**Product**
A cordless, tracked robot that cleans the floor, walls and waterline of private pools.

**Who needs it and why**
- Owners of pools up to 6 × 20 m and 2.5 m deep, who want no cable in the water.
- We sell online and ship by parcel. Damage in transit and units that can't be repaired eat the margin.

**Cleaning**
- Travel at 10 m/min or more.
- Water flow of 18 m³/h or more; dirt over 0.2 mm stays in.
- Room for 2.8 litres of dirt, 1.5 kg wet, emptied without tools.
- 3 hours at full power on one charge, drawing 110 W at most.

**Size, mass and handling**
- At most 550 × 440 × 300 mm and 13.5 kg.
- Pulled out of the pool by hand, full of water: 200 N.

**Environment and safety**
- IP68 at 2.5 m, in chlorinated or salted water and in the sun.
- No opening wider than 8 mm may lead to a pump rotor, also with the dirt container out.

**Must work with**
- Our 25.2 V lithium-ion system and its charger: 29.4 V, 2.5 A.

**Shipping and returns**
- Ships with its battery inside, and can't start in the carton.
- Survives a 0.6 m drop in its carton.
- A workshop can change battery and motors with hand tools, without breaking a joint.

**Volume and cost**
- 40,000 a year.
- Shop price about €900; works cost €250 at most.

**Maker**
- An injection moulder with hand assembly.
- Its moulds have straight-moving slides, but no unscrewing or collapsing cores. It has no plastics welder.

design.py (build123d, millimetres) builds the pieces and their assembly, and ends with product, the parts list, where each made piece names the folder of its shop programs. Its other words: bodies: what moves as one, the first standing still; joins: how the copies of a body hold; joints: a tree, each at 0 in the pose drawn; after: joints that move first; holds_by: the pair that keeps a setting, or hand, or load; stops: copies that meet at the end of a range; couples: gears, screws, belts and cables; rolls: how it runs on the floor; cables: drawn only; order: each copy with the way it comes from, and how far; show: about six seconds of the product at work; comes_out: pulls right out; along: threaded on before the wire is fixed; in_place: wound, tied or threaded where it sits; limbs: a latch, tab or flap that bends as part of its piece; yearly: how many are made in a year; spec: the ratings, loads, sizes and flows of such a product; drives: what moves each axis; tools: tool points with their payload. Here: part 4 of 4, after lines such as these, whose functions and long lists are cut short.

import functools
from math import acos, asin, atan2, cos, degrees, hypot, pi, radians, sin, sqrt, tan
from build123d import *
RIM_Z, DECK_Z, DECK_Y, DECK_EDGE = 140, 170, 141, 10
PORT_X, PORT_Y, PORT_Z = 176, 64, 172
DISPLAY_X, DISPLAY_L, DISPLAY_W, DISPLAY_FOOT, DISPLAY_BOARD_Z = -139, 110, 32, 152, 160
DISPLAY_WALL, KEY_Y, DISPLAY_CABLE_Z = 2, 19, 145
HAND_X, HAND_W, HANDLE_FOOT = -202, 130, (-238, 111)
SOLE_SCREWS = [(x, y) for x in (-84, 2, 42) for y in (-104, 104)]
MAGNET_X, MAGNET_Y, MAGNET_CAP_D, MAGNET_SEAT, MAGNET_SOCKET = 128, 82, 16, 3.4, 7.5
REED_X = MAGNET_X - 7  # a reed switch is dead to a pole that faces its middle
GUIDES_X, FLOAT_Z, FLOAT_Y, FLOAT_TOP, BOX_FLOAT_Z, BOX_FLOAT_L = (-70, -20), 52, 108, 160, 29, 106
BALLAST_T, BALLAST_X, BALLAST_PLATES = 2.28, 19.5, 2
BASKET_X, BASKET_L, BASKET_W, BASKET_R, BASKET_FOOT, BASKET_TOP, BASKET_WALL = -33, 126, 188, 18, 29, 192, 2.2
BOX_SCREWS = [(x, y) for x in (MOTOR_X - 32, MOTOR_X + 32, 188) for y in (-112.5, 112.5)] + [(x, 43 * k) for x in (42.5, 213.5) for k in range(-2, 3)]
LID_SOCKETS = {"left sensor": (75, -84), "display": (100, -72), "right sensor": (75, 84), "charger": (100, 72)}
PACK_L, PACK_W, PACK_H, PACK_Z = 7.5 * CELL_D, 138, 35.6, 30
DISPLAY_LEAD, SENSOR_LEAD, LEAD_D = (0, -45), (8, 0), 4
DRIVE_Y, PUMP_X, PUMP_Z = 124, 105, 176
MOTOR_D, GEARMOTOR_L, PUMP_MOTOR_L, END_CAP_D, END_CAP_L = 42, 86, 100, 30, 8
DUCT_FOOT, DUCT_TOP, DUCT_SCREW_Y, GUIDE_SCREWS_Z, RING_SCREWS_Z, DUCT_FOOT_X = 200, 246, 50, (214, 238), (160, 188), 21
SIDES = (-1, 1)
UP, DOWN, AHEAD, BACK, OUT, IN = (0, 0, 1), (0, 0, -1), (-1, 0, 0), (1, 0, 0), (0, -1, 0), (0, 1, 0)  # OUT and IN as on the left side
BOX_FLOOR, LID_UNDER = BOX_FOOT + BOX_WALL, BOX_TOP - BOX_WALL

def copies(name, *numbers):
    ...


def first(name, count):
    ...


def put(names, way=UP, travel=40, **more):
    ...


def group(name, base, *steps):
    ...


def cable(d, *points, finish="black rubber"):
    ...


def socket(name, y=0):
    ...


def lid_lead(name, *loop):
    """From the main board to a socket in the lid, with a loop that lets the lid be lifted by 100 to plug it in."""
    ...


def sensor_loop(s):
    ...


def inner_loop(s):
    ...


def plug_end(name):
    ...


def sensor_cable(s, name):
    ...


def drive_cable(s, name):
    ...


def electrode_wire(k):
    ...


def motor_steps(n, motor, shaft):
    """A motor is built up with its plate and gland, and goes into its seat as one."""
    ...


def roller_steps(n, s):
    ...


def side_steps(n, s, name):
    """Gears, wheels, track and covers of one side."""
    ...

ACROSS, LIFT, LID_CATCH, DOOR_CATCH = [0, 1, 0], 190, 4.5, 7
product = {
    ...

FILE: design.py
    # Rails. Battery: 25.2 V, 10 A fuse, on a two-core lead to the main board; the charging port feeds it 29.4 V, 2.5 A through a diode and a 4 A fuse.
    # Logic: 3.3 V, 0.6 A from the board's step-down converter, which runs only while the reed switch is closed: the magnetic cap or a broken lead turns all off.
    # It reaches the display through its cable, and Hall sensors and infrared boards through a transistor that is off in standby.
    # Motor rail: 25.2 V, 4.4 A at full power and 9.1 A peak, behind the stop transistor, which is off without the logic rail; a regulator on it gives the drives' gates 12 V, 40 mA.
    # Each gearmotor (1.5 A peak) has a three-phase driver that limits it to 1.4 A and reports a jam, and one eight-core cable for phases and Hall sensors.
    # The pump (3.6 A running, 6.2 A peak) has a bridge of six 35 A transistors with shunts that report its current, so the controller slows it as the mesh clogs, and a three-core cable.
    # Reed switch, electrodes, both infrared boards and the display each have an input and a cable; the four that leave the box have plugs on its lid. There are no brakes and no fans.
    "cables": [
        cable(5, ((185, -PACK_W / 2, 48), OUT), ((185, -84, 63), UP), ((185, -84, 92), UP), ((187, -63, 112), IN), ((*socket("battery")[:2], 92), DOWN), (socket("battery"), DOWN)),
        drive_cable(-1, "left drive"),
        drive_cable(1, "right drive"),
        cable(4.2, ((PUMP_X - END_CAP_D / 2, 0, PUMP_Z - PUMP_MOTOR_L + END_CAP_L / 2), AHEAD), ((67, -2, 96), UP), ((79, 18, 114), (0.7, 0.7, 0.2)), ((PUMP_X, 28, 116), BACK), ((133, 17, 114), (0.7, -0.7, -0.2)),
              ((socket("pump")[0], 0, 96), DOWN), (socket("pump"), DOWN)),
        cable(2, ((REED_X + 12, MAGNET_Y, BOX_FLOOR + 2.6), BACK), ((158, 90, 33), BACK), ((168, 90, 33), BACK), ((178, 89, 46), UP), ((186, 80, 96), UP), ((193, 45, 119), OUT), ((*socket("reed")[:2], 96), DOWN), (socket("reed"), DOWN)),
        *map(electrode_wire, SIDES),
        lid_lead("left sensor", *sensor_loop(-1)),
        lid_lead("right sensor", *sensor_loop(1)),
        lid_lead("display", *inner_loop(-1)),
        lid_lead("charger", *inner_loop(1)),
        sensor_cable(-1, "left sensor"),
        sensor_cable(1, "right sensor"),
        cable(LEAD_D, plug_end("display"), ((84, -70, 198), AHEAD), ((58, -74, 186), (-0.75, -0.3, -0.6)), ((38, -90, 166), (-0.6, -0.5, -0.6)), ((12, -105, DISPLAY_CABLE_Z + 1), (-1, -0.45, -0.2)),
              *(((x, -FLOAT_Y - LEAD_D / 2 - 0.3, DISPLAY_CABLE_Z), AHEAD) for x in (-14, -106)), ((-131, -88, 139), (-0.45, 0.9, -0.1)),
              ((DISPLAY_X, DISPLAY_LEAD[1] - 15, 136), IN), ((DISPLAY_X, DISPLAY_LEAD[1], DISPLAY_FOOT - 1), UP), ((DISPLAY_X, DISPLAY_LEAD[1], DISPLAY_BOARD_Z), UP)),
        cable(LEAD_D, plug_end("charger"), ((115, 71, 197), BACK), ((134, 68, 175), (0.35, 0, -0.95)), ((PORT_X - 14, PORT_Y, 146.5), BACK), ((PORT_X, PORT_Y, PORT_Z - 12), UP)),
    ],
    "order": [
        {"put": ["Chassis-1"]},
        put(first("Drain flap", 2), BACK),
        group("box lid", "Box lid-1", *motor_steps(3, "Pump motor-1", "Pump rotor-1"), put([*first("Signal socket", 3), "Charge socket-1"], DOWN), put(first("Socket nut", 4)), put("Relief valve-1"), put("Valve nut-1", DOWN),
              put(first("Electrode seal", 2)), put(first("Electrode", 2)), put(first("Ring terminal", 2), DOWN), put(first("Electrode nut", 2), DOWN)),
        group("box", "Sealed box-1", put(["Reed switch-1", "Desiccant-1", "Battery pad-1"], UP, 120), put("Battery-1", UP, 120), put("Battery pad-2", UP, 100), put("Battery tray-1", UP, 120), put(first("Tray screw", 4), UP, 120),
              *(step for n in (1, 2) for step in motor_steps(n, f"Gearmotor-{n}", f"Gearmotor output-{n}")),
              put("Main board-1", UP, 80), put(first("Board screw", 4), UP, 80), put("Box seal-1"), put("@box lid", UP, 100), put(first("Box screw", len(BOX_SCREWS))),
              put("Impeller-1"), put("Shaft screw-3"), put("Pump duct-1", UP, 110), put(first("Duct screw", 2)), put("Flow guide-1", AHEAD, 60), put(first("Guide screw", 4), AHEAD),
              put("Inflow ring cover-1", AHEAD, 60), put(copies("Guide screw", 5, 6, 7, 8), AHEAD), put("Box float-1", OUT, 60), put("Box float-2", IN, 60)),
        put("@box", UP, 160),
        put(first("Foot screw", 4), DOWN),
        group("bottom", "Bottom cover-1", put("Scraper-1"), *(put(f"Ballast plate-{k}") for k in range(BALLAST_PLATES, 0, -1))),
        put("@bottom", DOWN),
        put(first("Bottom screw", len(SOLE_SCREWS)), DOWN),
        put(first("Front float", 2), UP, 130),
        group("keys", "Display board-1", put(first("Key pad", 2))),
        group("display", "Display window-1", put("@keys", DOWN), {"put": ["Display resin-1"], "in_place": "poured"}),
        group("deck", "Front deck-1", put("@display", DOWN), put(first("Display screw", 2), DOWN)),
        group("hood", "Rear hood-1", put("Top cap-1"), put(first("Cap screw", 4), DOWN), put("Charging port-1"), put("Port nut-1", DOWN), put("Port cover-1")),
        put("@hood", UP, 140),
        put(first("Hood screw", 4), DOWN),
        {"put": ["@deck"], "path": [[0, 0, 1], [-10, 0, 0], [0, 0, 60]]},
        put(first("Deck screw", 4), DOWN),
        put("Handle-1", UP, 70),
        put(first("Handle screw", 4), DOWN),
        group("brush", "Brush holder-1", *roller_steps(1, -1), *roller_steps(2, 1)),
        put("@brush", DOWN, 110),
        put(first("Holder screw", 2), DOWN),
        *side_steps(1, -1, "Left"),
        *side_steps(2, 1, "Right"),
        # The four leads are plugged in through the basket's bay
        *({"put": [plug], "path": [[0, 0, 10], [0, -y / 5, 0], [-x - 20, 0, 0], [0, 0, 90]]} for plug, (x, y) in reversed(list(zip([*first("Signal plug", 3), "Charge plug-1"], LID_SOCKETS.values())))),
        group("door", "Basket door-1", put("Inlet flap-1"), put("Door wiper-1")),
        # The mesh panels lie in the basket's mould and are not fitted after it
        group("basket", "Basket-1", put(first("End mesh", 4) + first("Side mesh", 2), DOWN, 170), put("Lid catch-1"), put(first("Catch screw", 2)), put("Lid float-1"),
              put("Lid-1", UP, 80), put("Lid grip-1", UP, 60), put(first("Lid screw", 4), DOWN, 200), put("@door", DOWN), put("Door pin-1", OUT), put("Door pin-2", IN)),
        put("@basket", UP, LIFT),
        group("cap", "Magnetic cap-1", put("Magnet-1")),
        put("@cap", DOWN, 20),
    ],
    "show": [
        {"move": {"magnetic cap": 11}, "seconds": 0.2},  # the user puts it aside
        {"move": {"left drive wheel": -200, "right drive wheel": -200, "impeller": 2160}, "seconds": 2, "steady": True},
        {"move": {"left drive wheel": 0, "right drive wheel": 0, "impeller": 3600}, "seconds": 1.5, "steady": True},
        {"move": {"lid catch": LID_CATCH}, "seconds": 0.3},
        {"move": {"basket": LIFT}, "seconds": 1.2},
        {"move": {"door catch": DOOR_CATCH}, "seconds": 0.2},
        {"move": {"basket door": 45}, "seconds": 0.8},
    ],
    "spec": {"size": [495, 395, 265], "grams": 12000, "volts": 25.2, "watts": 110, "ip": 68, "run_hours": 3,  # at full power; 4.5 with walls, 8 on the floor
             "loads": [{"on": "Handle-1", "newtons": 200, "way": list(AHEAD), "at": [HAND_X - 15, 0, RIM_Z]}],  # pulled out of the pool, full of water
             "flows": [{"of": "water", "bar": 0.1, "in": [BASKET_X + BASKET_L / 2 + 8, 0, PUMP_Z], "out": [PUMP_X + 18, 10.4, DUCT_TOP + 8]}]},
}
